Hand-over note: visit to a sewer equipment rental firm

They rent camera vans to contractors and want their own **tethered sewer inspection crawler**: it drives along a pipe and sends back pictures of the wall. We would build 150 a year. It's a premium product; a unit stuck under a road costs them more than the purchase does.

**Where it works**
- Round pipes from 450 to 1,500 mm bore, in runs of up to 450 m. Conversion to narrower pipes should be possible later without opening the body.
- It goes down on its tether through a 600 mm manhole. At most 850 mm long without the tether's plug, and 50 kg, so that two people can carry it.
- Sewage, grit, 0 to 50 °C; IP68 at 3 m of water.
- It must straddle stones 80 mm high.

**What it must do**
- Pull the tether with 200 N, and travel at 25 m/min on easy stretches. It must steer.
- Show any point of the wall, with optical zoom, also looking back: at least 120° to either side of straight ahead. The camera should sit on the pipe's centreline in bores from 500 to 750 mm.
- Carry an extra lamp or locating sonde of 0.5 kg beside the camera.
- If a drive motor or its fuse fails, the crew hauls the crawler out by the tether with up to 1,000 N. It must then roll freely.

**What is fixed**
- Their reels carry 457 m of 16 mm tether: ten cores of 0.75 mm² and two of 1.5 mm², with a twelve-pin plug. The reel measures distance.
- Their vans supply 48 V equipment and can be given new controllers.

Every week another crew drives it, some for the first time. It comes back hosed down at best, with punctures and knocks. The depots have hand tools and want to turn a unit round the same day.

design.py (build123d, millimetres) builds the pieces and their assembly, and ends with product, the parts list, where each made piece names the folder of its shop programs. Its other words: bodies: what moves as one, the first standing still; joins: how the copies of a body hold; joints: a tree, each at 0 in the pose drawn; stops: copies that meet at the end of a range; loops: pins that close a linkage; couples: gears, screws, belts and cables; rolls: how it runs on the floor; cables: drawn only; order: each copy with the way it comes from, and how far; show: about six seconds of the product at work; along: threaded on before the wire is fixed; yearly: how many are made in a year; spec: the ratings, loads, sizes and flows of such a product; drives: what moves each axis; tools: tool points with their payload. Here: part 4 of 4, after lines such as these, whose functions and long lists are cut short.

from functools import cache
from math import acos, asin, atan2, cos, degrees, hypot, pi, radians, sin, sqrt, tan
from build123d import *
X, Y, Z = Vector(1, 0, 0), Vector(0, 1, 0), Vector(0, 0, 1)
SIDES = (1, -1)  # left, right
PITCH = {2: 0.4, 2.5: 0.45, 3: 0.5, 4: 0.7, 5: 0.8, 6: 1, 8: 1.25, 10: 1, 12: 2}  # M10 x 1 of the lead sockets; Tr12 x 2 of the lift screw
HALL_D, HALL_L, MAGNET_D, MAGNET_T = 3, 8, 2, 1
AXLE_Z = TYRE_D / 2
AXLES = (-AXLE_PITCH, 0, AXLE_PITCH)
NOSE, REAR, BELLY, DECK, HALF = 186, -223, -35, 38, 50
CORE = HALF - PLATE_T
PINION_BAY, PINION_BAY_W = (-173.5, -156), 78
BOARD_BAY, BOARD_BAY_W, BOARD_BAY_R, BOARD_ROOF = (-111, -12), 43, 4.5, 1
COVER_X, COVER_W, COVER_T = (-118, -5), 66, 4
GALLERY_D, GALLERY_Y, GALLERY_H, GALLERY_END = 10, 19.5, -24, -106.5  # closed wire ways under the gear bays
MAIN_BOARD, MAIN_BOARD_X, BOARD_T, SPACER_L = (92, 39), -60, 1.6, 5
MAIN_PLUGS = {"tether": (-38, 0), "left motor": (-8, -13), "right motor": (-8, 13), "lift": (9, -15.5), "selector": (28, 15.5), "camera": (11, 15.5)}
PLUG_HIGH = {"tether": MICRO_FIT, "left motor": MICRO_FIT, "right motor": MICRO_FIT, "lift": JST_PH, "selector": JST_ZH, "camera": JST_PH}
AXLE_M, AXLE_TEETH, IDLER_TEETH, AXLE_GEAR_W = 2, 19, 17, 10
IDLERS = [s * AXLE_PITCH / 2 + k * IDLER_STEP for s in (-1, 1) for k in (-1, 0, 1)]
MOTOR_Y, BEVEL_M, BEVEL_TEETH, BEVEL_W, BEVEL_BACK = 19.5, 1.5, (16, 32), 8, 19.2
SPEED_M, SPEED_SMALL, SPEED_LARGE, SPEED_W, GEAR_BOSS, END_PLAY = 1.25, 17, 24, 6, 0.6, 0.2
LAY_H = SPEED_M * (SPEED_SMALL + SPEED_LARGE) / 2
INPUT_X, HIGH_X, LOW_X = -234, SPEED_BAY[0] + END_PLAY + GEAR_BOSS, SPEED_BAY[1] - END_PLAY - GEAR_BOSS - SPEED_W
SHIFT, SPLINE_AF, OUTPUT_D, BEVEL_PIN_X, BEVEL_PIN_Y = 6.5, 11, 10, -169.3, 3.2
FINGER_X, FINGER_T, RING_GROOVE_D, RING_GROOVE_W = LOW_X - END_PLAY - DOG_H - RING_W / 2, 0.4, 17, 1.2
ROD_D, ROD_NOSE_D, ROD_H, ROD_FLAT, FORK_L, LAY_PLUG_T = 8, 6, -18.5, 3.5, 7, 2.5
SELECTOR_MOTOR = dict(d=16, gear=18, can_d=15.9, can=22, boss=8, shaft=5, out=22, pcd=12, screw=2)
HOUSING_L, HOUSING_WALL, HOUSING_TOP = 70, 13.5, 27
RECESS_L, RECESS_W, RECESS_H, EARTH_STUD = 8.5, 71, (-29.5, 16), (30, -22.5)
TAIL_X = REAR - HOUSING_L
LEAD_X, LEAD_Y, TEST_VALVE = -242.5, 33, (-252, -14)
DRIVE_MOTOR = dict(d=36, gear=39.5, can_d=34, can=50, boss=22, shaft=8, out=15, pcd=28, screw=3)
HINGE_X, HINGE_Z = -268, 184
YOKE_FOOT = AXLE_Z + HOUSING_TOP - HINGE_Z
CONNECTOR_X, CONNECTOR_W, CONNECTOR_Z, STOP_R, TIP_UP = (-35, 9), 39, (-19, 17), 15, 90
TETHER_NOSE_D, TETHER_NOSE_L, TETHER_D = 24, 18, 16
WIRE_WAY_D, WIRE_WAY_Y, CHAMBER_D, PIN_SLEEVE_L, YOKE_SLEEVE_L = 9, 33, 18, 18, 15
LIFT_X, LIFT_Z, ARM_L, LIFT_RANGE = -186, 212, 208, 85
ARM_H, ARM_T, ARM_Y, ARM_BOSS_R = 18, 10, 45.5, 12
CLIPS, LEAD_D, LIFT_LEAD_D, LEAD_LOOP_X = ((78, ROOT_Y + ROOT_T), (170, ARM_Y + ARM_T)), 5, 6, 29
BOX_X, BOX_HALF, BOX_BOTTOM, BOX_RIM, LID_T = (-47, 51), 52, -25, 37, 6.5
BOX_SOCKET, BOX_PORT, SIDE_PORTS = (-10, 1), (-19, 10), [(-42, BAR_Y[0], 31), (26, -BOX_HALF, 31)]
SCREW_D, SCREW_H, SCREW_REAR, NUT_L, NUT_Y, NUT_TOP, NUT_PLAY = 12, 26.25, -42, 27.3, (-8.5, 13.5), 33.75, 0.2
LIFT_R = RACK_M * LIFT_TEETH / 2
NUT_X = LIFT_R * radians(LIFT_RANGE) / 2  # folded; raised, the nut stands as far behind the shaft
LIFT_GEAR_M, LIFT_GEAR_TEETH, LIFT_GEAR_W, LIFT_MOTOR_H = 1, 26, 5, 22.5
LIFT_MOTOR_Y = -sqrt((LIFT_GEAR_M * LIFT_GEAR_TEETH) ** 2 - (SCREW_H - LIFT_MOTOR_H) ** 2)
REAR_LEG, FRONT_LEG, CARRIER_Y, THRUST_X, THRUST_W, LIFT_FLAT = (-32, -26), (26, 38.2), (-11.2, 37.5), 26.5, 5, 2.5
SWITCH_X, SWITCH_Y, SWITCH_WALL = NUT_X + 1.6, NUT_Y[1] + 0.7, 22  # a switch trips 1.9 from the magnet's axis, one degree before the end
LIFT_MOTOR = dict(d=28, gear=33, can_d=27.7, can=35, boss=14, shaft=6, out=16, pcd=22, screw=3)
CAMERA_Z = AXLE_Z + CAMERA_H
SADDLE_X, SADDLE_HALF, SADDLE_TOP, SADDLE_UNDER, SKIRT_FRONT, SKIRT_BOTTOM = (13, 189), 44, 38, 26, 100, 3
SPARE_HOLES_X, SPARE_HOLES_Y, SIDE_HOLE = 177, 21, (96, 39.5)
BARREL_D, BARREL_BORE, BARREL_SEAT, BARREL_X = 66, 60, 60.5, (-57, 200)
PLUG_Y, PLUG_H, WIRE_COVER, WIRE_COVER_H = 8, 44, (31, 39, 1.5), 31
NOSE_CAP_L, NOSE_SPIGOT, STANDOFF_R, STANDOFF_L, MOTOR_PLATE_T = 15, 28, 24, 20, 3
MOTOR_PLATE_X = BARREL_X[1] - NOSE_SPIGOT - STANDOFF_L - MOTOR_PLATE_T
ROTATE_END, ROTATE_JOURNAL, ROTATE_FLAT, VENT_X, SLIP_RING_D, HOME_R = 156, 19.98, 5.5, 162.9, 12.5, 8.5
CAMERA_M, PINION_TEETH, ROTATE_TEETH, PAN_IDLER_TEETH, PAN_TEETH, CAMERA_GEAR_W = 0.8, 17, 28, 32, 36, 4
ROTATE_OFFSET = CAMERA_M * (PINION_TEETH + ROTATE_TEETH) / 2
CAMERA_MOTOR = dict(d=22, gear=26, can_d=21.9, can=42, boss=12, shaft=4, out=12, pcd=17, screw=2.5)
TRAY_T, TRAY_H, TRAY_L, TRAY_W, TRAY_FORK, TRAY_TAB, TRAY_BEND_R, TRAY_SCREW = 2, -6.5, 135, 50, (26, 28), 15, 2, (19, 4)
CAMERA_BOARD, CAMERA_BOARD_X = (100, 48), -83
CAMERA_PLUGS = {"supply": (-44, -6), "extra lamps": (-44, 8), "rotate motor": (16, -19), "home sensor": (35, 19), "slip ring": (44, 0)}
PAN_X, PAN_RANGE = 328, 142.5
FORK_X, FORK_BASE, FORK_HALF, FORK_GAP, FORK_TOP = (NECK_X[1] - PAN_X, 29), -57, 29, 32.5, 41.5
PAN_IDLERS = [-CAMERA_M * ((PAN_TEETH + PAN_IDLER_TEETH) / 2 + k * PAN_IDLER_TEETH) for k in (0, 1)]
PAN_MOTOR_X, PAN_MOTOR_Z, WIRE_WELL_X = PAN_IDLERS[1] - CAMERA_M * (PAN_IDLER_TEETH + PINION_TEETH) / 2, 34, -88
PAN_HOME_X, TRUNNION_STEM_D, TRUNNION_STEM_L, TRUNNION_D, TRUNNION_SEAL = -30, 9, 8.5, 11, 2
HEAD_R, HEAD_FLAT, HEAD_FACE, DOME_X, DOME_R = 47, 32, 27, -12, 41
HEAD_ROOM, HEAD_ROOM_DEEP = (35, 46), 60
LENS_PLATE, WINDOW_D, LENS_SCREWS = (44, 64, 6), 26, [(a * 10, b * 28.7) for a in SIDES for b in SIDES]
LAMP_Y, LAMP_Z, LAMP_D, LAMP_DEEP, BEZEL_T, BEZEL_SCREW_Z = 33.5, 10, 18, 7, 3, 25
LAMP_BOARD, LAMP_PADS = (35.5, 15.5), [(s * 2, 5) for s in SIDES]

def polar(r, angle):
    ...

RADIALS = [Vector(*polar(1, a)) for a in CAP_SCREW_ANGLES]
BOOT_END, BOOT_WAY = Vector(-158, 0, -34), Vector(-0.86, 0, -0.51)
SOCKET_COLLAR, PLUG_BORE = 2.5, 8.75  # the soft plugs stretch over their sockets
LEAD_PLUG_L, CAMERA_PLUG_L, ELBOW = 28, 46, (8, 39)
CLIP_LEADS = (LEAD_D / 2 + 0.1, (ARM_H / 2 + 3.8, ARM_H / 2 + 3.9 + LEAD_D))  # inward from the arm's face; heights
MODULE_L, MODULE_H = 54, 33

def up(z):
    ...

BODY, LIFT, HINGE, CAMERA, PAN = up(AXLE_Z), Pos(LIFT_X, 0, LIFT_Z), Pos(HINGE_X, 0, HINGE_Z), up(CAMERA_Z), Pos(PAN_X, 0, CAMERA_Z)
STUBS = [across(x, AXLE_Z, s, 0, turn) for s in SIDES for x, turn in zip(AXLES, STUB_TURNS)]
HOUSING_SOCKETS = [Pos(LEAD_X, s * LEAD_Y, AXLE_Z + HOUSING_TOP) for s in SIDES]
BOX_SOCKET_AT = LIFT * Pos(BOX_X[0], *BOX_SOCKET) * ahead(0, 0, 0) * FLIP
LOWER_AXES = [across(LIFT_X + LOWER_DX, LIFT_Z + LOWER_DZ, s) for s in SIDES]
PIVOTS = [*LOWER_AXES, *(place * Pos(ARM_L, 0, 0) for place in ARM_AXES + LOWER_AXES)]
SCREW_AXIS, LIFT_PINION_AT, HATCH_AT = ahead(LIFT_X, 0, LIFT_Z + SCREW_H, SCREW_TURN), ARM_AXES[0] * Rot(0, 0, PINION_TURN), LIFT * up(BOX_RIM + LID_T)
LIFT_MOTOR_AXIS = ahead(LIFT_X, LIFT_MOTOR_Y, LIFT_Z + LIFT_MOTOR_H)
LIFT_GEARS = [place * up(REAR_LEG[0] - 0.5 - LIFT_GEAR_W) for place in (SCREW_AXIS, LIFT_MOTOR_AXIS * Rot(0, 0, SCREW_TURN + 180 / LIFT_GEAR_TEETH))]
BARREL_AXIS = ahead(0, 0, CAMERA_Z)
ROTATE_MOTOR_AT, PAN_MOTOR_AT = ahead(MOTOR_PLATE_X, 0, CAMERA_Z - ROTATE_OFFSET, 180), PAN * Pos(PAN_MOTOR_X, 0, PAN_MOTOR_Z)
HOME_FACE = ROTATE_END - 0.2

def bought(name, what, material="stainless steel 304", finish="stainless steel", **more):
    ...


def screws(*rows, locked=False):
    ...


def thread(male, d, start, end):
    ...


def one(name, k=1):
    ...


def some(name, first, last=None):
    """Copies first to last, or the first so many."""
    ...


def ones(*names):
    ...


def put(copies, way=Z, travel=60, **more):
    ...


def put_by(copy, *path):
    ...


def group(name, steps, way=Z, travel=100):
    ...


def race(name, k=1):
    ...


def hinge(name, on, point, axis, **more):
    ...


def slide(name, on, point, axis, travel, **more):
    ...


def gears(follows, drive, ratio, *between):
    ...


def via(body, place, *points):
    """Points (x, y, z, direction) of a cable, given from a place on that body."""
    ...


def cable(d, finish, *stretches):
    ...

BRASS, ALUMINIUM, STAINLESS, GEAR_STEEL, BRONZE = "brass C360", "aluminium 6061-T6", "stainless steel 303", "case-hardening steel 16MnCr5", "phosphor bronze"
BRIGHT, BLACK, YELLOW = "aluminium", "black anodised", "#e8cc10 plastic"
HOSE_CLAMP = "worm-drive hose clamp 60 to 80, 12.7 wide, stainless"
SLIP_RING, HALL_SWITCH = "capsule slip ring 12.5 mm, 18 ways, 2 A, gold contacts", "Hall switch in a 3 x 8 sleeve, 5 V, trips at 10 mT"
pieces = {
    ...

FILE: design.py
    **screws(("Hub screw", "ISO4762 M6x12"), ("Wheel screw", "ISO7380 M8x16"), ("Drive motor screw", "ISO10642 M3x10"), ("Selector motor screw", "ISO10642 M2x8"), ("Fork set screw", "ISO4026 M3x4"),
             ("Tail screw", "ISO4762 M4x100"), ("Hinge stop screw", "ISO4762 M5x8"), ("Box screw", "ISO4762 M5x16"), ("Shift spring screw", "ISO4762 M3x6"), ("End screw", "ISO4762 M5x10"),
             ("Carrier screw", "ISO4762 M4x16"), ("Lift motor screw", "ISO10642 M3x10"), ("Lift gear set screw", "ISO4026 M3x4"), ("Rail screw", "ISO4762 M4x20"), ("Arm screw", "ISO4762 M5x10"),
             ("Rotate set screw", "ISO4026 M4x4"), ("Motor plate screw", "ISO4762 M3x8"), ("Camera motor screw", "ISO4762 M2.5x6"), ("Tray screw", "ISO4762 M3x5"), ("Board nut", "ISO4032 M3"),
             ("Neck screw", "ISO4762 M4x12"), locked=True),
    **screws(("Module screw", "ISO4762 M2.5x5 with nylon patch")),  # liquid thread lock would crack the module's polycarbonate
    **screws(("Tether lock screw", "ISO4762 M4x25 with nylon patch")),  # undone whenever the tether comes off
    **bought("Rim screw", "ISO7380 M6x12 with thread lock", "steel", "blackened steel"), **bought("Rim nut", "ISO4032 M6", "steel", "blackened steel"),
    **screws(("Grease plug", "ISO4026 M6x6 with thread sealant"), ("Port screw", "ISO4026 M5x5 with thread sealant")),
    **screws(("Yoke screw", "ISO10642 M4x10 with sealing thread lock")),  # their threads open into the motor room
    **bought("Pivot screw", "shoulder screw 8 x 12, M6 x 9, stainless, with thread lock", threads=[thread(True, 6, (0, 0, 0), (0, 0, -9))]),
    **bought("Hinge screw", "shoulder screw 6 x 6, M5 x 8, stainless, with thread lock", threads=[thread(True, 5, (0, 0, 0), (0, 0, -8))]),
    **bought("Standoff", "hexagon standoff M3 x 20, male and female", BRASS, "nickel", threads=[thread(True, 3, (0, 0, 0), (0, 0, -6)), thread(False, 3, (0, 0, STANDOFF_L), (0, 0, STANDOFF_L - 7))]),
    **bought("Board spacer", "spacer sleeve 3.2 x 6 x 5", ALUMINIUM, BRIGHT), **bought("Hub washer", "large washer ISO 7094 6.6 x 22 x 2"), **bought("Arm washer", "large washer ISO 7093 5.3 x 15 x 1.2"),
    **bought("End washer", "large washer ISO 7093 5.3 x 15 x 1.2"), **bought("Earth tag", "toothed ring terminal M3", BRASS, "tin"), **bought("Locating dowel", "ISO2338 4x10"),
    **bought("Idler pin", "hardened dowel pin 10 h6 x 24, 60 HRC", "bearing steel 100Cr6", "steel"), **bought("Layshaft pin", "hardened dowel pin 8 h6 x 45, 60 HRC", "bearing steel 100Cr6", "steel"),
    **bought("Pan idler pin", "hardened dowel pin ISO 8734 4 x 10", "bearing steel 100Cr6", "steel"), **bought("Pan stop pin", "ISO2338 3x10"),
    **bought("Bevel pinion pin", "coiled spring pin ISO 8748 3 x 18, heavy duty", "spring steel", "steel"), **bought("Lift pinion pin", "coiled spring pin ISO 8748 5 x 22, heavy duty", "spring steel", "steel"),
    **bought("Bevel wheel pin", "slotted spring pin ISO 8752 3 x 24", "spring steel", "steel"), **bought("Rotate circlip", "external circlip DIN 471 20 x 1.2", "spring steel", "steel", flexible=True),
    **bought("Yoke plug", "blanking plug for an 18 mm bore, 4 thick, stainless"), **bought("Fill valve", "gas fill valve M6 with seal and cap", BRASS, "nickel", threads=[thread(True, 6, (0, 0, 0), (0, 0, -5))]),
    **bought("Layshaft plug", "blanking plug for an 8 mm bore, 2.5 thick, stainless"),
    **bought("Hinge sleeve", "nylon sleeve 8 x 9 x 18", "PA6", "white plastic"), **bought("Yoke sleeve", "nylon sleeve 8 x 9 x 15", "PA6", "white plastic"),
    **bought("Band clamp", HOSE_CLAMP, flexible=True), **bought("Clamp screw", HOSE_CLAMP), **bought("Lead clip", "nylon P-clip for two 5 mm leads", "PA6", "black plastic"),
    **bought("Tether socket", "sealed socket insert, 12 pins and earth, 300 V 5 A, keyed", "PBT-GF30", "black plastic", grams=5),
    **bought("Tether plug", "sealed tether plug, 12 pins and earth, 300 V 5 A, with wrapped strain relief", "PVC", "black plastic", grams=150),
    **bought("Lead socket", "sealed bulkhead socket M10 x 1, 8 pins, 60 V 3 A, keyed", BRASS, "nickel", grams=6, threads=[thread(True, 10, (0, 0, 0), (0, 0, -5))]),
    # the camera's leads have six pins, so that no lead fits the socket beside its own
    **bought("Camera socket", "sealed bulkhead socket M10 x 1, 6 pins, 60 V 3 A, keyed", BRASS, "nickel", grams=6, threads=[thread(True, 10, (0, 0, 0), (0, 0, -5))]),
    **bought("Lift lead plug", "moulded lead plug, 8 pins, straight", "TPU", YELLOW), **bought("Camera lead plug", "moulded lead plug, 6 pins, for two leads", "TPU", YELLOW),
    **bought("Elbow plug", "moulded lead plug, 8 pins, angled", "TPU", YELLOW), **bought("Camera plug", "moulded inline plug, 6 pins, for two leads", "TPU", "black plastic"),
    **bought("Lamp pigtail", "moulded inline connector, 8 pins, with dummy plug", "TPU", "black plastic"),
    **bought("Limit switch", HALL_SWITCH, BRASS, "nickel"), **bought("Home sensor", HALL_SWITCH, BRASS, "nickel"),
    **bought("Limit magnet", "MAGNET 2x1", "neodymium", "nickel"), **bought("Home magnet", "MAGNET 2x1", "neodymium", "nickel"),
    **bought("Slip ring", SLIP_RING, "PC", "black plastic", grams=5), **bought("Slip ring rotor", SLIP_RING, "PC", "black plastic", grams=1),
    **bought("Zoom camera module", "block camera, 10 x optical zoom, 12 V 2.5 W", "PC", "black plastic", grams=80),
    **bought("Lens window", "sapphire window 26 x 3", "glass", "clear"), **bought("Lamp window", "toughened glass window 18 x 2", "glass", "clear"),
}

STUB_NAMES = ["Drive stub-1", "Axle stub-1", "Axle stub-2", "Drive stub-2", "Axle stub-3", "Axle stub-4"]
HUB_NAMES = ["Hub extension-1", "Middle hub-1", "Hub extension-2", "Hub extension-3", "Middle hub-2", "Hub extension-4"]
WHEEL_OF_STUB = {1: 1, 3: 2, 4: 3, 6: 4}
PLATE_NAMES = ["Left side plate-1", "Right side plate-1"]
bodies, joins, couples, drives = {"chassis": []}, [], [], []
# The selector is worked from the surface, with the wheel motors jogging: low at 0, freewheel halfway, high at the end. Its screw holds it without power.
joints = [slide("selector", "chassis", (FINGER_X, 0, AXLE_Z + ROD_H), -X, (0, SHIFT)), hinge("selector screw", "chassis", (REAR, 0, AXLE_Z + ROD_H), X)]
order = [put("Chassis-1"), put(some("Locating dowel", 6), Z, 15), put(some("Locating dowel", 7, 8), -X, 15)]
order += group("selector", [put("Shift fork-1"), put("Shift spring-1", -X, 10), put(some("Shift spring screw", 2), -X, 15)], Z, 70) + [put("Shift rod-1", -X, 70), put("Fork set screw-1", Z, 15)]

# Each side: motor, two-speed gearbox, bevel pair, and the spur train to the three stubs
for n, (side, s) in enumerate(zip(("left", "right"), SIDES), 1):
    out, motor_axis = s * Y, (0, s * MOTOR_Y, AXLE_Z)
    axles = [f"{side} {where} axle" for where in ("rear", "middle", "front")]
    stubs, idlers = range(3 * n - 2, 3 * n + 1), range(6 * n - 5, 6 * n + 1)
    for name, k, x in zip(axles, stubs, AXLES):
        stub_name, w = STUB_NAMES[k - 1], WHEEL_OF_STUB.get(k)
        bodies[name] = [stub_name, HUB_NAMES[k - 1], *(one(piece, k) for piece in ("Axle gear", "Hub washer", "Hub screw"))]
        bodies[name] += [one("Tyre", w), one("Inner tube", w), one("Rim half", w), one("Rim half", w + 4), *(c for piece in ("Wheel screw", "Rim screw", "Rim nut") for c in some(piece, 4 * w - 3, 4 * w))] if w else []
        joints.append(hinge(name, "chassis", (x, s * CORE, AXLE_Z), Y))
        joins += [[one("Inboard bush", k), "Chassis-1", "press"], [one("Outboard bush", k), one("Seal carrier", k), "press"]]
        joins += [[one("Seal carrier", k), PLATE_NAMES[n - 1], "press"], [one("Stub seal", k), one("Seal carrier", k), "press"]]
    for k, x in zip(idlers, IDLERS):
        bodies[f"idler {k}"] = [one("Idler gear", k), one("Idler bearing", k)]
        joints.append(hinge(f"idler {k}", "chassis", (x, s * CORE, AXLE_Z), Y))
        joins += [[one("Idler pin", k), "Chassis-1", "press"], [one("Idler bearing", k), one("Idler gear", k), "press"]]
    train = [(f"idler {k}", one("Idler gear", k), IDLER_TEETH) for k in idlers]
    for place, name, k in zip((0, 4, 8), axles, stubs):
        train.insert(place, (name, one("Axle gear", k), AXLE_TEETH))
    couples += [gears(b[0], a[0], -a[2] / b[2], b[1], a[1]) for a, b in zip(train, train[1:])]
    bodies[axles[0]] += [one("Bevel wheel", n), one("Bevel wheel pin", n)]
    bodies[f"{side} output"] = [one(piece, n) for piece in ("Output shaft", "Bevel pinion", "Bevel pinion pin")]
    bodies[f"{side} dog ring"] = [one("Dog ring", n)]
    bodies[f"{side} low wheel"] = [one("Low wheel", n), one("Low wheel bush", n)]
    bodies[f"{side} layshaft"] = [one("Layshaft cluster", n), *some("Layshaft bearing", 2 * n - 1, 2 * n)]
    bodies[f"{side} input"] = [one(piece, n) for piece in ("Drive motor shaft", "Input pinion", "Pilot bearing")]
    joints += [hinge(f"{side} {what}", on, Vector(motor_axis) + (x, 0, h), X) for what, on, x, h in (
        ("output", "chassis", PINION_BAY[0], 0), ("dog ring", "selector", FINGER_X, 0), ("low wheel", "chassis", LOW_X, 0), ("layshaft", "chassis", LOW_X, LAY_H), ("input", "chassis", REAR, 0))]
    couples += [gears(f"{side} output", axles[0], -s * BEVEL_TEETH[1] / BEVEL_TEETH[0], one("Bevel pinion", n), one("Bevel wheel", n)),
                gears(f"{side} dog ring", f"{side} output", 1, one("Dog ring", n), one("Output shaft", n)),
                gears(f"{side} low wheel", f"{side} dog ring", 1, one("Low wheel", n), one("Dog ring", n)),
                gears(f"{side} layshaft", f"{side} low wheel", -SPEED_LARGE / SPEED_SMALL, one("Layshaft cluster", n), one("Low wheel", n)),
                gears(f"{side} input", f"{side} layshaft", -SPEED_LARGE / SPEED_SMALL, one("Input pinion", n), one("Layshaft cluster", n))]
    joins += [[one(piece, n), "Chassis-1", "press"] for piece in ("Input bearing", "Output bearing", "Layshaft pin")] + [[one("Layshaft plug", n), "Chassis-1", "glue"]]
    joins += [[one("Bevel pinion pin", n), one(piece, n), "press"] for piece in ("Bevel pinion", "Output shaft")] + [[one("Bevel wheel pin", n), one(piece, n), "press"] for piece in ("Bevel wheel", "Drive stub")]
    joins += [[one("Pilot bearing", n), one("Input pinion", n), "press"], [one("Low wheel bush", n), one("Low wheel", n), "press"]]
    joins += [[copy, one("Layshaft cluster", n), "press"] for copy in some("Layshaft bearing", 2 * n - 1, 2 * n)]
    # Low gear: 6 N m x 2 x 2, of which 70 % reach the wheels. High gear, with twice the speed and half the torque, isn't listed
    drives.append({"joint": axles[0], "by": [one("Drive motor", n), one("Drive motor shaft", n)], "rated": 16, "peak": 32, "speed": 108})

    order += [put([one("Inboard bush", k) for k in stubs], out), put([one("Idler pin", k) for k in idlers], out), put(one("Output bearing", n), -X, 70), put(one("Bevel wheel", n), Z, 70)]
    order += [put_by(one("Bevel pinion", n), 3.5 * out, 70 * Z), put(one("Thrust washer", n), Z, 60)]
    for k in stubs:
        order += group(f"stub {k}", [put(STUB_NAMES[k - 1]), put(one("Axle gear", k), -out, 50)], out, 60)
    order += [put(one("Bevel wheel pin", n), Z, 60)]
    order += group(f"low wheel {n}", [put(one("Low wheel", n)), put(one("Low wheel bush", n), X, 15), put(one("Dog ring", n), -X, 15)], Z, 70)
    order += [put(one("Output shaft", n), -X, 80), put(one("Bevel pinion pin", n), Z, 60)]
    order += group(f"input {n}", [put(one("Input pinion", n)), put(one("Pilot bearing", n), X, 20)], -X, 40) + [put(one("Input bearing", n), -X, 25)]
    for k in idlers:
        order += group(f"idler {k}", [put(one("Idler gear", k)), put(one("Idler bearing", k), out, 20)], out, 30)
    order += group(f"{side} plate", [put(PLATE_NAMES[n - 1]), *(put([one(piece, k) for k in stubs], out, 20) for piece in ("Carrier O-ring", "Seal carrier")),
                                      put([one("Outboard bush", k) for k in stubs], -out, 15), put(one("Side plate O-ring", n), -out, 10)], out, 40)
    order += [put(some("Side plate screw", 12 * n - 11, 12 * n), out, 20), put([one("Stub seal", k) for k in stubs], out, 30), put(one("Grease plug", n), out, 15)]

bodies |= {
    "selector": [*ones("Shift fork", "Shift spring", "Shift rod", "Fork set screw"), *some("Shift spring screw", 2)],
    "selector screw": ["Selector motor shaft-1"],
    "connector": [*ones("Connector housing", "Hollow hinge pin", "Hinge O-ring", "Hinge sleeve", "Hinge screw", "Tether socket", "Tether plug"), *some("Tether lock screw", 2)],
    "lift": [*ones("Lift shaft", "Lift pinion", "Lift pinion pin"), *(c for piece in ("Upper arm", "Arm washer", "Arm screw", "Lead clip", "Lead clip screw") for c in some(piece, 2)), *some("Pivot bush", 3, 4)],
    "lift nut": ones("Rack nut", "Limit magnet"),
    "lift screw": ones("Lift screw", "Screw bearing ring", "Screw thrust bearing ring", "End washer", "End screw", "Lift gear", "Lift gear set screw"),
    "lift motor": ["Lift motor shaft-1", "Lift gear-2", "Lift gear set screw-2"],
    "left lower arm": ["Lower arm-1", "Pivot bush-1", "Pivot bush-5"],
    "right lower arm": ["Lower arm-2", "Pivot bush-2", "Pivot bush-6"],
    "saddle": [*ones("Saddle", "Cross bar", "Barrel", "End cap", "Wire cover", "Nose cap", "Rotate seal", "Motor plate", "Home sensor", "Slip ring", "Camera motor", "Board tray", "Camera board", "Lamp pigtail", "Camera plug"),
               *(c for piece in ("Cross bar screw", "Band clamp", "Clamp screw", "Cap O-ring", "Rotate bearing", "Tray screw") for c in some(piece, 2)), *some("Pivot screw", 3, 6), *some("Cap screw", 6), *some("Standoff", 3),
               *some("Motor plate screw", 3), *some("Camera motor screw", 4), *some("Board spacer", 5, 8), *some("Board screw", 5, 8), *some("Board nut", 4), "Lead socket-3", "Camera socket-2"],
    "rotate motor": ones("Camera motor shaft", "Camera pinion"),
    "rotate": [*ones("Rotate shaft", "Rotate circlip", "Rotate wheel", "Rotate set screw", "Home magnet", "Slip ring rotor", "Fork", "Neck O-ring", "Pan stop pin"), "Camera motor-2", "Fill valve-2", "Home sensor-2",
               *(c for piece in ("Rotate bearing ring", "Guard", "Guard O-ring", "Pan bearing", "Pan idler pin") for c in some(piece, 2)), *some("Neck screw", 4), *some("Guard screw", 12), *some("Camera motor screw", 5, 8)],
    "pan motor": ["Camera motor shaft-2", "Camera pinion-2"],
    "front pan idler": ["Pan idler-1"],
    "rear pan idler": ["Pan idler-2"],
    "pan": [*ones("Head shell", "Pan wheel", "Hollow trunnion", "Lens plate", "Lens O-ring", "Lens window", "Zoom camera module"), "Home magnet-2",
            *(c for piece in ("Pan bearing ring", "Trunnion O-ring", "Module screw", "Lamp bezel", "Lamp gasket", "Lamp board") for c in some(piece, 2)), *(c for piece in ("Lens plate screw", "Bezel screw", "Lamp window") for c in some(piece, 4))],
}
joints += [
    hinge("connector", "chassis", HINGE.position, Y, range=[0, TIP_UP], holds_by="hand"),  # the tether tips it up, and it falls back on its stop
    # The limit switches end the lift's travel, and the encoder counts from their edges. Past them the nut meets the ends of its channel.
    hinge("lift", "chassis", LIFT.position, -Y, range=[0, LIFT_RANGE]),
    slide("lift nut", "chassis", (LIFT_X + NUT_X, 0, LIFT_Z + SCREW_H), -X, (0, 2 * NUT_X)),
    hinge("lift screw", "chassis", SCREW_AXIS.position, X),
    hinge("lift motor", "chassis", LIFT_MOTOR_AXIS.position, X),
    hinge("saddle", "lift", PIVOTS[2].position, -Y),
    *(hinge(f"{side} lower arm", "chassis", (place * up(ARM_Y)).position, -Y) for side, place in zip(("left", "right"), LOWER_AXES)),
    hinge("rotate", "saddle", (BARREL_X[1], 0, CAMERA_Z), X),
    hinge("rotate motor", "saddle", ROTATE_MOTOR_AT.position, X),
    hinge("pan", "rotate", PAN.position, Z, range=[-PAN_RANGE, PAN_RANGE]),
    *(hinge(f"{where} pan idler", "rotate", (PAN_X + x, 0, CAMERA_Z + FORK_TOP), Z) for where, x in zip(("front", "rear"), PAN_IDLERS)),
    hinge("pan motor", "rotate", PAN_MOTOR_AT.position, Z),
]
couples += [
    gears("selector screw", "selector", 360 / PITCH[SELECTOR_MOTOR["shaft"]], "Selector motor shaft-1", "Shift rod-1"),
    gears("lift nut", "lift", radians(LIFT_R), "Rack nut-1", "Lift pinion-1"),
    gears("lift screw", "lift nut", 360 / PITCH[SCREW_D], "Lift screw-1", "Rack nut-1"),
    gears("lift motor", "lift screw", -1, "Lift gear-2", "Lift gear-1"),
    gears("rotate motor", "rotate", -ROTATE_TEETH / PINION_TEETH, "Camera pinion-1", "Rotate wheel-1"),
    gears("front pan idler", "pan", -PAN_TEETH / PAN_IDLER_TEETH, "Pan idler-1", "Pan wheel-1"),
    gears("rear pan idler", "front pan idler", -1, "Pan idler-2", "Pan idler-1"),
    gears("pan motor", "rear pan idler", -PAN_IDLER_TEETH / PINION_TEETH, "Camera pinion-2", "Pan idler-2"),
]
drives += [
    {"joint": "selector", "by": ["Selector motor-1", "Selector motor shaft-1"], "rated": 80, "peak": 120, "speed": 1.3},
    # 1.3 N m, the controller's limit, x 52, of which 22 % reach the arms with poor grease and 35 % with good; the screw, with 3.3 degrees of lead, locks itself
    {"joint": "lift", "by": ["Lift motor-1", "Lift motor shaft-1"], "rated": 15, "peak": 24, "speed": 7},
    {"joint": "rotate", "by": ["Camera motor-1", "Camera motor shaft-1"], "rated": 1.2, "peak": 1.6, "speed": 47},
    {"joint": "pan", "by": ["Camera motor-2", "Camera motor shaft-2"], "rated": 1.4, "peak": 1.9, "speed": 37},
]

# "glue" is retaining compound on bearings, pins and pinions, epoxy on blanking plugs, sleeves, socket, sensors, wire cover, magnets and windows,
# contact cement under the liner, heat-conducting adhesive under the lamp boards, and silicone on the slip ring
for k, pivot in enumerate(("Pan wheel-1", "Hollow trunnion-1"), 1):
    joins += [[one("Lift bearing", k), "Lift box-1", "press"]]
    joins += [[one("Rotate bearing", k), "Nose cap-1", "press"], [one("Rotate bearing ring", k), "Rotate shaft-1", "glue"]]
    joins += [[one("Pan bearing ring", k), pivot, "press"], [one("Pan bearing", k), "Fork-1", "glue"]]
    joins += [[one("Lift seal", k), "Lift box-1", "press"], [pivot, "Head shell-1", "press"], [one("Pan idler pin", k), "Fork-1", "press"], [one("Camera pinion", k), one("Camera motor shaft", k), "glue"],
              [one("Band clamp", k), "Saddle-1", "clamp"], [one("Band clamp", k), "Barrel-1", "clamp"], [one("Lamp board", k), "Head shell-1", "glue"], [one("Limit switch", k), "Screw carrier-1", "glue"],
              *([window, one("Lamp bezel", k), "glue"] for window in some("Lamp window", 2 * k - 1, 2 * k))]
joins += [["Screw thrust bearing-1", "Screw carrier-1", "press"]]  # its shaft washer is captive between the balls and the screw's shoulder, and the load turns it
joins += [["Screw bearing ring-1", "Lift screw-1", "glue"], ["Home sensor-2", "Fork-1", "glue"], ["Home magnet-2", "Head shell-1", "glue"]]
joins += [[one("Locating dowel", k), seat, "press"] for k, seat in enumerate(["Chassis-1"] * 8 + ["Hood-1"] * 2 + ["Lift box-1"] * 2, 1)]
joins += [[one("Pivot bush", k), arm, "press"] for k, arm in enumerate(some("Lower arm", 2) + some("Upper arm", 2) + some("Lower arm", 2), 1)]
joins += [[one(plug), one("Lead socket", k), "press"] for k, plug in enumerate(("Lift lead plug", "Elbow plug", "Lamp pigtail"), 1)]
joins += [[one(plug), one("Camera socket", k), "press"] for k, plug in enumerate(("Camera lead plug", "Camera plug"), 1)]
joins += [[one(a), one(b), how] for a, b, how in (
    ("Trough liner", "Chassis", "glue"), ("Screw bearing", "Screw carrier", "glue"), ("Screw bush", "Screw carrier", "press"),
    ("Yoke plug", "Hinge yoke", "glue"), ("Hollow hinge pin", "Connector housing", "press"), ("Tether socket", "Connector housing", "glue"),
    ("Hinge sleeve", "Hollow hinge pin", "glue"), ("Yoke sleeve", "Hinge yoke", "glue"),
    ("Lift pinion pin", "Lift pinion", "press"), ("Lift pinion pin", "Lift shaft", "press"), ("Limit magnet", "Rack nut", "glue"),
    ("Wire cover", "End cap", "glue"), ("Rotate seal", "Nose cap", "press"), ("Rotate circlip", "Rotate shaft", "snap"), ("Home magnet", "Rotate wheel", "glue"), ("Home sensor", "Motor plate", "glue"),
    ("Slip ring", "Motor plate", "glue"), ("Slip ring rotor", "Rotate shaft", "glue"), ("Pan stop pin", "Fork", "glue"), ("Lens window", "Lens plate", "glue"))]


def way_of(place, way=Z):
    return (place * Pos(way)).position - place.position


# layshafts, motors and tether connector
for n in (1, 2):
    order += group(f"layshaft {n}", [put(one("Layshaft cluster", n)), put(one("Layshaft bearing", 2 * n - 1), -X, 15), put(one("Layshaft bearing", 2 * n), X, 15)], Z, 50)
order += [put(some("Layshaft pin", 2), -X, 60), put(some("Layshaft plug", 2), -X, 10)]
order += group("motor unit", [
    put("Motor housing-1"), put("Yoke O-ring-1", Z, 10), *group("yoke", [put("Hinge yoke-1"), put("Yoke sleeve-1", -Z, 20)], Z, 30), put(some("Yoke screw", 4), Z, 50),
    *group("connector", [put("Connector housing-1"), put("Tether socket-1", -X, 35), put("Tether plug-1", -X, 30), put(some("Tether lock screw", 2), -Z, 35)], Z, 45),
    *group("hinge pin", [put("Hollow hinge pin-1"), put("Hinge sleeve-1", -Y, 20), put("Hinge O-ring-1", Y, 10)], Y, 35), put("Yoke plug-1", Y, 10), put(ones("Hinge screw", "Hinge stop screw"), -Y, 25),
    put(ones("Lead socket", "Camera socket"), Z, 15), put("Fill valve-1", Y, 15), put("Earth tag-1", -X, 60), put("Earth screw-1", -X, 65), put(ones("Selector motor", "Selector motor shaft"), -X, 100),
    *(put([one("Drive motor", n), one("Drive motor shaft", n)], -X, 100) for n in (1, 2)), put([*some("Drive motor screw", 8), *some("Selector motor screw", 4)], X, 20), put("Housing O-ring-1", X, 25)], -X, 40)
# The leads are threaded through the galleries with their contacts crimped on; the plugs' housings click onto these in the open board bay.
order += [put("Tail O-ring-1", -X, 40), put("Tail block-1", -X, 45), put(some("Tail screw", 4), -X, 110)]
order += [put(some("Board spacer", 4), -Z, 45), put("Distribution board-1", -Z, 45), put(some("Board screw", 4), -Z, 50)]
order += group("belly", [put("Belly cover-1"), put("Belly O-ring-1", Z, 10)], -Z, 20) + [put(some("Belly screw", 6), -Z, 15), put("Trough liner-1", Z, 40)]
order += group("hood", [put("Hood-1"), put(some("Locating dowel", 9, 10), Z, 15), put("Hood O-ring-1", -Z, 10)], Z, 30) + [put(some("Hood screw", 8), Z, 50)]
# lift
order += group("box", [put("Lift box-1"), put(some("Locating dowel", 11, 12), Z, 40), put("Lead socket-2", -X, 12), put(some("Port screw", 2), -Y, 15), put("Port screw-3", X, 15), put("Box O-ring-1", -Z, 10)], Z, 40)
order += [put(some("Box screw", 4), Z, 80), put("Lift pinion-1", Z, 70), put("Lift shaft-1", Y, 130), put("Lift pinion pin-1", way_of(LIFT_PINION_AT, -Y), 60)]
order += [step for n, s in enumerate(SIDES, 1) for step in (put(one("Lift bearing", n), s * Y, 30), put(one("Lift seal", n), s * Y, 25))]
order += group("screw unit", [
    put("Screw carrier-1"), put(some("Limit switch", 2), Y, 12), put("Screw bush-1", X, 15), put(race("Screw thrust bearing"), -X, 70),
    *group("nut", [put("Rack nut-1"), put("Limit magnet-1", Y, 10)], -Z, 35), put("Lift screw-1", -X, 90), put(race("Screw bearing"), -X, 25), put("End washer-1", X, 10), put("End screw-1", X, 15),
    put(ones("Lift motor", "Lift motor shaft"), X, 80), put(some("Lift motor screw", 4), -X, 20),
    *(step for n, place in enumerate(LIFT_GEARS, 1) for step in (put(one("Lift gear", n), -X, 20), put(one("Lift gear set screw", n), way_of(place, X), 8)))], Z, 50)
order += [put(some("Carrier screw", 4), Z, 50)] + group("lid", [put("Lift lid-1"), put("Lid O-ring-1", -Z, 10)], Z, 20) + [put(some("Lid screw", 6), Z, 20)]
order += [put("Hatch O-ring-1", Z, 10), put("Hatch-1", Z, 10), put(some("Hatch screw", 8), Z, 15)]
order += [put(some("Lift rail", 2), Z, 40), put(some("Rail screw", 6), Z, 50)]
# camera: head in the fork, fork on the nose cap; guards and face stay off until the slip ring's wires are through
# Each pan bearing is pressed onto its trunnion on the bench, by its inner ring. The head sits on a horn anvil in its camera room while the stems are pressed in,
# and the outer rings slip into the fork, so that no force goes through the balls.
order += [{"group": "head", "steps": [
    put("Head shell-1"), put("Home magnet-2", -Z, 10),
    *group("fork", [put("Fork-1"), put(some("Pan idler pin", 2), Z, 15), put("Fill valve-2", -Y, 15), put("Home sensor-2", -Z, 15),
                    put(["Camera motor-2", "Camera motor shaft-2"], -Z, 100), put(some("Camera motor screw", 5, 8), Z, 20), put("Camera pinion-2", Z, 15)], -X, 100),
    *group("pan wheel", [put("Pan wheel-1"), put(race("Pan bearing", 1), -Z, 20), put("Trunnion O-ring-1", -Z, 15)], Z, 30),
    *group("trunnion", [put("Hollow trunnion-1"), put(race("Pan bearing", 2), Z, 20), put("Trunnion O-ring-2", Z, 15)], -Z, 30),
    put("Pan stop pin-1", -Z, 20), put("Pan idler-1", Z, 15), put("Pan idler-2", Z, 15), put("Neck O-ring-1", -X, 10), put("Rotate shaft-1", -X, 15), put(some("Neck screw", 4), -X, 25)]}]
order += group("camera", [
    put("Nose cap-1"), put(race("Rotate bearing", 1), -X, 15), put(race("Rotate bearing", 2), X, 20), put("Rotate seal-1", X, 15), put("Cap O-ring-2", -X, 25), put("@head", X, 80), put("Rotate circlip-1", -X, 25),
    put("Rotate wheel-1", -X, 20), put("Home magnet-1", -X, 10), put("Rotate set screw-1", Z, 10), put(some("Standoff", 3), -X, 15),
    *group("rotate unit", [put("Motor plate-1"), put(ones("Camera motor", "Camera motor shaft"), -X, 20), put(some("Camera motor screw", 4), X, 15), put("Camera pinion-1", X, 15), put("Home sensor-1", -X, 15)], -X, 25),
    put(some("Motor plate screw", 3), -X, 15), put(ones("Slip ring", "Slip ring rotor"), -X, 25), put(some("Lamp board", 2), X, 20),
    *group("lens", [put("Lens plate-1"), put("Lens window-1", X, 10), put("Lens O-ring-1", -X, 10), put("Zoom camera module-1", -X, 10), put(some("Module screw", 2), -X, 60)], X, 70),
    put(some("Lens plate screw", 4), X, 20), put(some("Lamp gasket", 2), X, 15), put(some("Lamp bezel", 2), X, 20), put(some("Bezel screw", 4), X, 15), put(some("Lamp window", 4), X, 10),
    *(step for n, s in enumerate(SIDES, 1) for step in (*group(f"guard {n}", [put(one("Guard", n)), put(one("Guard O-ring", n), -s * Z, 10)], s * Z, 20), put(some("Guard screw", 6 * n - 5, 6 * n), s * Z, 25))),
    put("Board tray-1", -X, 30), put(some("Tray screw", 2), -X, 15),
    put(some("Board spacer", 5, 8), Z, 15), put("Camera board-1", Z, 20), put(some("Board screw", 5, 8), Z, 20), put(some("Board nut", 4), -Z, 10), put("Barrel-1", -X, 200),
    *group("end cap", [put("End cap-1"), put(["Lead socket-3", "Camera socket-2"], X, 12), put("Wire cover-1", -X, 10), put("Cap O-ring-1", X, 15)], -X, 30),
    *(put([one("Cap screw", k), one("Cap screw", k + 3)], way_of(BARREL_AXIS, way), 15) for k, way in enumerate(RADIALS, 1)),
    put("Saddle-1", Z, 50), {"put": some("Band clamp", 2), "in_place": "opened"}, put(some("Clamp screw", 2), Z, 15), put("Cross bar-1", Z, 20), put(some("Cross bar screw", 2), Z, 20), put(ones("Lamp pigtail", "Camera plug"), X, 12)], Z, 150)
# arms, leads and wheels
for n, s in enumerate(SIDES, 1):
    order += group(f"lower arm {n}", [put(one("Lower arm", n)), put([one("Pivot bush", n), one("Pivot bush", n + 4)], -s * Y, 15)], s * Y, 40)
    order += group(f"upper arm {n}", [put(one("Upper arm", n)), put(one("Pivot bush", n + 2), -s * Y, 15)], s * Y, 40)
    order += [put([one("Pivot screw", n + k) for k in (0, 2, 4)], s * Y, 35), put(one("Arm washer", n), s * Y, 15), put(one("Arm screw", n), s * Y, 20)]
order += [put(some("Lead clip", 2), -Y, 20), put(some("Lead clip screw", 2), -Y, 15), put(ones("Lift lead plug", "Camera lead plug"), Z, 12), put("Elbow plug-1", -X, 12)]
for k, place in enumerate(STUBS, 1):
    out, w = way_of(place), WHEEL_OF_STUB.get(k)
    order += [put(HUB_NAMES[k - 1], out, 30), put(one("Hub washer", k), out, 80), put(one("Hub screw", k), out, 90)]
    if w:
        four = (4 * w - 3, 4 * w)
        order += group(f"wheel {w}", [put([one("Tyre", w), one("Inner tube", w)]), put(one("Rim half", w + 4), -out, 70), put(one("Rim half", w), out, 70),
                                       put(some("Rim screw", *four), -out, 70), put(some("Rim nut", *four), out, 70)], out, 80) + [put(some("Wheel screw", *four), out, 70)]

LEAD, WIRE = YELLOW.replace("plastic", "rubber"), "grey plastic"
MAIN_END = {name: (MAIN_BOARD_X + x, -y, *(BOARD_ROOF - SPACER_L - BOARD_T - high for high in PLUG_HIGH[name])) for name, (x, y) in MAIN_PLUGS.items()}
CAMERA_END = {name: (MOTOR_PLATE_X + CAMERA_BOARD_X + x, y, TRAY_H + TRAY_T + SPACER_L + BOARD_T + 3) for name, (x, y) in CAMERA_PLUGS.items()}
MOTOR_END = REAR - HOUSING_WALL - DRIVE_MOTOR["gear"] - DRIVE_MOTOR["can"] - 1.5
SELECTOR_END = REAR - HOUSING_WALL - SELECTOR_MOTOR["gear"] - SELECTOR_MOTOR["can"] - 1.5
LIFT_MOTOR_END = REAR_LEG[1] + LIFT_MOTOR["gear"] + LIFT_MOTOR["can"] + 1.5
CAMERA_MOTOR_L = CAMERA_MOTOR["gear"] + CAMERA_MOTOR["can"] + 1.5
SOCKET_FOOT, CAP_FOOT = HOUSING_TOP - 5, BARREL_X[0] - 5


def gallery(plug, y, h, beside=0):
    """Forward through a gallery, at y and h from the body's axis, along the belly cover and up into a plug of the distribution board."""
    x, across, header, top = MAIN_END[plug]
    s, low = (1 if y > 0 else -1), max(top - 8, BELLY + COVER_T + 2)
    bay = [(GALLERY_END + 2, y, h, (1, -0.3 * s, 0)), (GALLERY_END + 5, y - 7 * s, low, (0.3, -s, 0))] if plug == "tether" else [(GALLERY_END - 4, y, h, X), (GALLERY_END + 8, y - 4 * s, h - 2, X), (x - 8, across, low, X)]
    return via("chassis", BODY, *((a, y, h, X) for a in (REAR - HOUSING_WALL - 3, -190, -150, -120)), *bay, *((x, across + beside, z, Z) for z in (top, header)))


def in_gallery(s, y, h):
    return s * (GALLERY_Y + y), GALLERY_H + h


def between_motors(s, x):
    """Over a drive motor's can, and down between the two cans."""
    return via("chassis", BODY, (x, s * 21, 19.3, -s * Y), (x, s * 5, 13, (0, -0.6 * s, -0.8)), (x, 0, 0, -Z), (x + 1, s * 4, -13, (0.2, 0.6 * s, -0.8)))


def motor_lead(s, plug):
    return cable(2.6, "red plastic", via("chassis", BODY, (MOTOR_END, s * MOTOR_Y, -9, (-0.4, -s, 0)), (MOTOR_END + 5, s * 2, -11, X), (TAIL_X - 6, s * 3, -14.5, (1, 0, -0.1)), (TAIL_X + 12, s * 11, -22, (1, s * 0.7, -0.5))),
                 gallery(plug, *in_gallery(s, 1.6, -2.4)))


def socket_lead(s, plug):
    return cable(3, WIRE, via("chassis", BODY, (LEAD_X, s * LEAD_Y, SOCKET_FOOT, -Z), (LEAD_X - 9, s * 33.5, 14.5, -X), (-280, s * 33.5, 14, -X)), between_motors(s, -291 + 1.6 * (1 - s)),
                 via("chassis", BODY, (-275, s * 14, -21, (1, s * 0.5, -0.1))), gallery(plug, *in_gallery(s, 0.9, 2.3)))


def pigtail(x, z, crossing):
    """From the tether's socket through the hollow pin and the yoke, off their axes by x and z, into the motor room."""
    return (via("connector", HINGE, (CONNECTOR_X[0] + TETHER_NOSE_L + 8, -1 - x, z, X), (x, 7.5, z, Y), (x, 23.5, z, Y)) + via("chassis", HINGE, (x, WIRE_WAY_Y + z, -9.5, -Z), (x, WIRE_WAY_Y + z, YOKE_FOOT - 3, -Z))
            + via("chassis", BODY, (HINGE_X + x - 6, 31 + z, 17.5, (-1, -0.3, 0))) + between_motors(1, crossing))


def camera_lead(k):
    """From the motor housing along the right arm. At the saddle the two leads loop one above the other, on 3.7 diameters or more at any lift."""
    high, beside, inward = CLIP_LEADS[1][k], (k - 0.5) * LEAD_D, CLIP_LEADS[0]
    end, r = BARREL_X[0] + SOCKET_COLLAR + CAMERA_PLUG_L, (CLIPS[1][1] - inward - PLUG_Y) / 2
    start, finish = LIFT_Z + high - CAMERA_Z, PLUG_H + beside
    loop = [(*(Vector(LEAD_LOOP_X - r, -PLUG_Y - r, start + (finish - start) * angle / 180) + polar(r, angle - 90)), polar(1, angle)) for angle in range(0, 181, 45)]
    return cable(LEAD_D, LEAD, via("chassis", HOUSING_SOCKETS[1], (-beside, 0, SOCKET_COLLAR + LEAD_PLUG_L, Z), (-beside, -16, 53 + beside, (0.1, -0.9, 0.6)), (18, -29, 66 + beside, (1, 0, 0.2))),
                 via("lift", LIFT, *((x, inward - y, high, X) for x, y in CLIPS)),
                 via("lift", CAMERA, *loop[:2]), via("saddle", CAMERA, *loop[3:], (end, -PLUG_Y, finish, -X)))


SPIRAL_R, SPIRAL_TURNS, SPIRAL_Z = (14.4, 9), 2, -FORK_TOP - 3.7

def pan_spiral():
    """The head's lead lies in the lower guard as a flat spiral, which winds up and down as the head pans."""
    steps, (outer, inner) = 6 * SPIRAL_TURNS, SPIRAL_R
    return [(*polar(outer + (inner - outer) * k / steps, 270 + 60 * k), SPIRAL_Z, polar(1, 60 * k)) for k in range(steps + 1)]


# The surface controller holds the isolated supply with its fuses and insulation monitor, the motor bridges, and the latching stop button, which cuts the three motor pairs.
# It holds the lift motor to 1.3 N m by its current, and runs it only while the van's keyed button, or both buttons of the two-hand control, are held.
# It adds the tether's drop (21 ohm a pair at 457 m) to each motor's voltage. The tether's braid earths the crawler, by the socket's earth pin and the tag in the motor housing.
# Tether: ten cores of 0.75 mm2, and a pair of 1.5 mm2 for the 48 V rail. From the socket to the distribution board go 4 x 0.5 mm2 (wheel motors) and 8 x 0.25 mm2:
#   left and right wheel motor, a pair each from its bridge: 48 V, 1.6 A, 3 A peak, fused 4 A; through the galleries to the motors' terminals
#   lift motor, a pair from its bridge: 48 V, 0.3 A, 0.6 A at stall if the torque limit fails, fused 1 A; by the yellow lift lead to the lift box
#   48 V rail, fused 2 A: its 10.7 ohm pass 54 W at most. With every load at its peak the crawler takes 38 W: 1.03 A at 37 V
#   an RS-485 pair and a balanced video pair, which the surface receives through isolators; with the rail, by the yellow camera leads to the camera board
# Distribution board: 5 V, 0.45 A from the 48 V rail for a DRV8231 bridge (selector motor, 0.16 A, 0.4 A peak), a sensor of the gas fill's pressure, and its controller,
#   which reads the selector's encoder, and over the lift lead the lift's encoder and limit switches.
# Camera board: 12 V, 1.9 A, 2.4 A peak from the 48 V rail for two DRV8871 bridges (rotate and pan motor, 0.25 A, 0.5 A peak each), zoom module (0.2 A), twelve LEDs (0.62 A) and an extra lamp (0.5 A);
#   5 V, 0.1 A from the 12 V for its controller, the video line driver, the two encoders and the two home sensors. Pan motor and sensor, zoom module and lamps are fed over the slip ring.
cables = [
    cable(TETHER_D, "black rubber", via("connector", HINGE, (*BOOT_END, BOOT_WAY), (-198, 3, -64, (-0.7, 0, -0.7)), (-232, -8, -109, (-0.5, -0.3, -0.8)), (-252, -34, -149, (-0.25, -0.65, -0.7)), (-255, -100, TETHER_D / 2 - HINGE_Z, -Y))),
    cable(3.3, "red plastic", pigtail(-2.1, 0, -284.5), via("chassis", BODY, (-273, 13, -24.5, (1, 0.5, -0.2))), gallery("tether", *in_gallery(1, -1.5, -2.3), -2)),
    cable(3.7, WIRE, pigtail(1.9, 0, -281), via("chassis", BODY, (-275, 12, -19.5, (1, 0.5, -0.4))), gallery("tether", *in_gallery(1, -2.6, 1.2), 2)),
    cable(1.5, "green plastic", pigtail(-0.2, 3, -287.5), via("chassis", BODY, (-275, 18, -25, (1, 0.6, 0)), (REAR - HOUSING_WALL - 0.8, EARTH_STUD[0] - 1, EARTH_STUD[1] - 3.3, X))),
    motor_lead(1, "left motor"), motor_lead(-1, "right motor"), socket_lead(1, "lift"), socket_lead(-1, "camera"),
    cable(2.5, WIRE, via("chassis", BODY, (SELECTOR_END, -4, ROD_H, -X), (SELECTOR_END - 6, -9, ROD_H - 4, (0, -1, -0.6)), (SELECTOR_END + 3, -15, GALLERY_H, X)), gallery("selector", *in_gallery(-1, -2.4, 0))),
    # lift
    cable(LIFT_LEAD_D, LEAD, via("chassis", HOUSING_SOCKETS[0], (0, 0, SOCKET_COLLAR + LEAD_PLUG_L, Z), (-1, 0, 88, Z), (-2, -21.5, 112, -Y)), via("chassis", BOX_SOCKET_AT, (-SOCKET_COLLAR - ELBOW[0], 0, ELBOW[1], -Z))),
    cable(2.5, WIRE, via("chassis", LIFT, (BOX_X[0] + 5, *BOX_SOCKET, X), (-22, -20, -8, (1, -0.4, -0.4)), (5, -23, -11.5, X), (30, LIFT_MOTOR_Y, -6, (1, 0, 0.4)), (LIFT_MOTOR_END, LIFT_MOTOR_Y, 8, Z),
                         (LIFT_MOTOR_END, LIFT_MOTOR_Y, LIFT_MOTOR_H - 7, Z))),
    *(cable(1.2, WIRE, via("chassis", LIFT, (BOX_X[0] + 5, BOX_SOCKET[0] + 2.5, BOX_SOCKET[1] + s, X), (-37, 4, 8, (0, 1, 0.5)), (-38, 30, 13.5 + s, Y), (-30, 39.3, 14 + s, X), (-18, 39.3, 16 + s, (1, 0, 0.4)),
                           (s * SWITCH_X, SWITCH_Y + HALL_L, SCREW_H, -Y))) for s in SIDES),
    # camera
    camera_lead(0), camera_lead(1),
    *(cable(d, WIRE, via("saddle", CAMERA, (CAP_FOOT, s * PLUG_Y, PLUG_H, -X), (CAP_FOOT - 12, s * 7, 30, -Z), (CAP_FOOT + 2, s * 6, 15, X), (*CAMERA_END[plug], X))) for d, s, plug in ((3, -1, "supply"), (2, 1, "extra lamps"))),
    cable(2, WIRE, via("saddle", CAMERA, (*CAMERA_END["rotate motor"], Z), (75, -20, 14, -X), (67, -25, 7, (-0.2, -0.3, -1)), (65, -27, -5, -Z), (66, -19, -18, (0.2, 0.9, -0.3)),
                       (MOTOR_PLATE_X - CAMERA_MOTOR_L, 0, -ROTATE_OFFSET - 5.5, (0.7, 0.7, 0)))),
    cable(1.5, WIRE, via("saddle", CAMERA, (*CAMERA_END["home sensor"], Z), (110, 15, 17, (1, -0.5, 0)), (HOME_FACE - HALL_L, 0, HOME_R, X))),
    cable(2.5, WIRE, via("saddle", CAMERA, (*CAMERA_END["slip ring"], X), (MOTOR_PLATE_X + MOTOR_PLATE_T - 20, 0, 0, X))),
    cable(1.5, "red plastic", via("rotate", PAN, (ROTATE_END + 6 - PAN_X, 0, 2, X), (FORK_X[0] + 8, 0, 2, X), (WIRE_WELL_X + 2.5, 0, -8, -Z), (WIRE_WELL_X + 3, 0, -29, -Z), (WIRE_WELL_X + 6, 0, PAN_MOTOR_Z - CAMERA_MOTOR_L - 1, X), (PAN_MOTOR_X - 5.5, 0, PAN_MOTOR_Z - CAMERA_MOTOR_L, X))),
    cable(2.5, WIRE, via("rotate", PAN, (ROTATE_END + 6 - PAN_X, 0, -0.8, X), (FORK_X[0] + 6, 0, -0.8, X), (WIRE_WELL_X, 0, -9, -Z), (WIRE_WELL_X + 1, 0, -30, (0.1, 0, -1)), (PAN_MOTOR_X, -2, SPIRAL_Z, (1, -0.2, 0)),
                         (-40, -SPIRAL_R[0], SPIRAL_Z, X), *pan_spiral(), (5, -5.5, SPIRAL_Z, (0.3, 1, 0)), (3, -1, SPIRAL_Z - 1.5, (-1, 0.6, 0))), via("pan", PAN, (0, 0, -FORK_TOP + 1, Z), (0, 0, -MODULE_H / 2, Z))),
    # three cores to the pan axis' home sensor
    cable(2, WIRE, via("rotate", PAN, (ROTATE_END + 6 - PAN_X, 2.2, 0.8, X), (FORK_X[0] + 6, 2.2, 0.8, X), (WIRE_WELL_X, 2.5, -9, -Z), (WIRE_WELL_X + 1, 2.5, -30, (0.1, 0, -1)), (PAN_MOTOR_X, 2, SPIRAL_Z, (1, 0, -0.2)),
                         (PAN_HOME_X - 6, 0, SPIRAL_Z - 1, X), (PAN_HOME_X, 0, -FORK_GAP - HALL_L, Z))),
    # the lamps' cores leave the head's lead inside the head
    *(cable(1.2, "white plastic", via("pan", PAN, (0, s * 1.7, -HEAD_ROOM[1] / 2 - 3, Z), (5, s * 7, -19.5, (0.6, s * 0.7, 0.1)), (14, s * 16.3, -13, (0.6, 0, 0.8)), (22.5, s * 19, -2, (0.2, s, 0.3)),
                                      (HEAD_FACE - LAMP_DEEP + BOARD_T + 0.6, s * (LAMP_Y - LAMP_PADS[0][1]), 0, s * Y))) for s in SIDES),
]

product = {
    "name": "Tethered sewer inspection crawler robot",
    "yearly": 150,
    "pieces": pieces,
    "bodies": bodies,
    "joins": joins,
    "joints": joints,
    "stops": [{"joint": "selector", "at": 0, "between": ["Shift rod-1", "Chassis-1"]}, {"joint": "selector", "at": SHIFT, "between": ["Shift rod-1", "Motor housing-1"]},
              *({"joint": "lift nut", "at": way, "between": ["Rack nut-1", "Screw carrier-1"]} for way in (0, 2 * NUT_X)),
              *({"joint": "connector", "at": angle, "between": ["Connector housing-1", "Hinge stop screw-1"]} for angle in (0, TIP_UP))],
    "loops": [{"between": [f"{side} lower arm", "saddle"], "at": list((place * up(ARM_Y)).position), "axis": list(Y)} for side, place in zip(("left", "right"), PIVOTS[4:])],
    "couples": couples,
    "drives": drives,
    "rolls": {"along": list(X), "wheels": [[f"{side} {where} axle", one("Tyre", 2 * n + k)] for n, side in enumerate(("left", "right")) for k, where in enumerate(("rear", "front"), 1)]},
    "tools": [{"on": "Lens plate-1", "at": [PAN_X + HEAD_FACE + LENS_PLATE[2], 0, CAMERA_Z], "payload_kg": 0},
              {"on": "Saddle-1", "at": [SPARE_HOLES_X, 0, CAMERA_Z + SADDLE_TOP], "payload_kg": 0.5}],  # an extra lamp or sonde on the spare holes
    "cables": cables,
    "order": order,
    "show": [{"move": {"roll": 400}, "seconds": 2}, {"move": {"lift": 80}, "seconds": 1.5}, {"light": True, "seconds": 0.3}, {"move": {"pan": -90}, "seconds": 1}, {"move": {"rotate": 360}, "seconds": 2},
             {"move": {"pan": 0, "lift": 0}, "seconds": 1.5}],
    "spec": {"grams": 36000, "volts": 48, "watts": 200, "ip": 68, "celsius": [0, 50], "use": "outdoor, wet"},
}
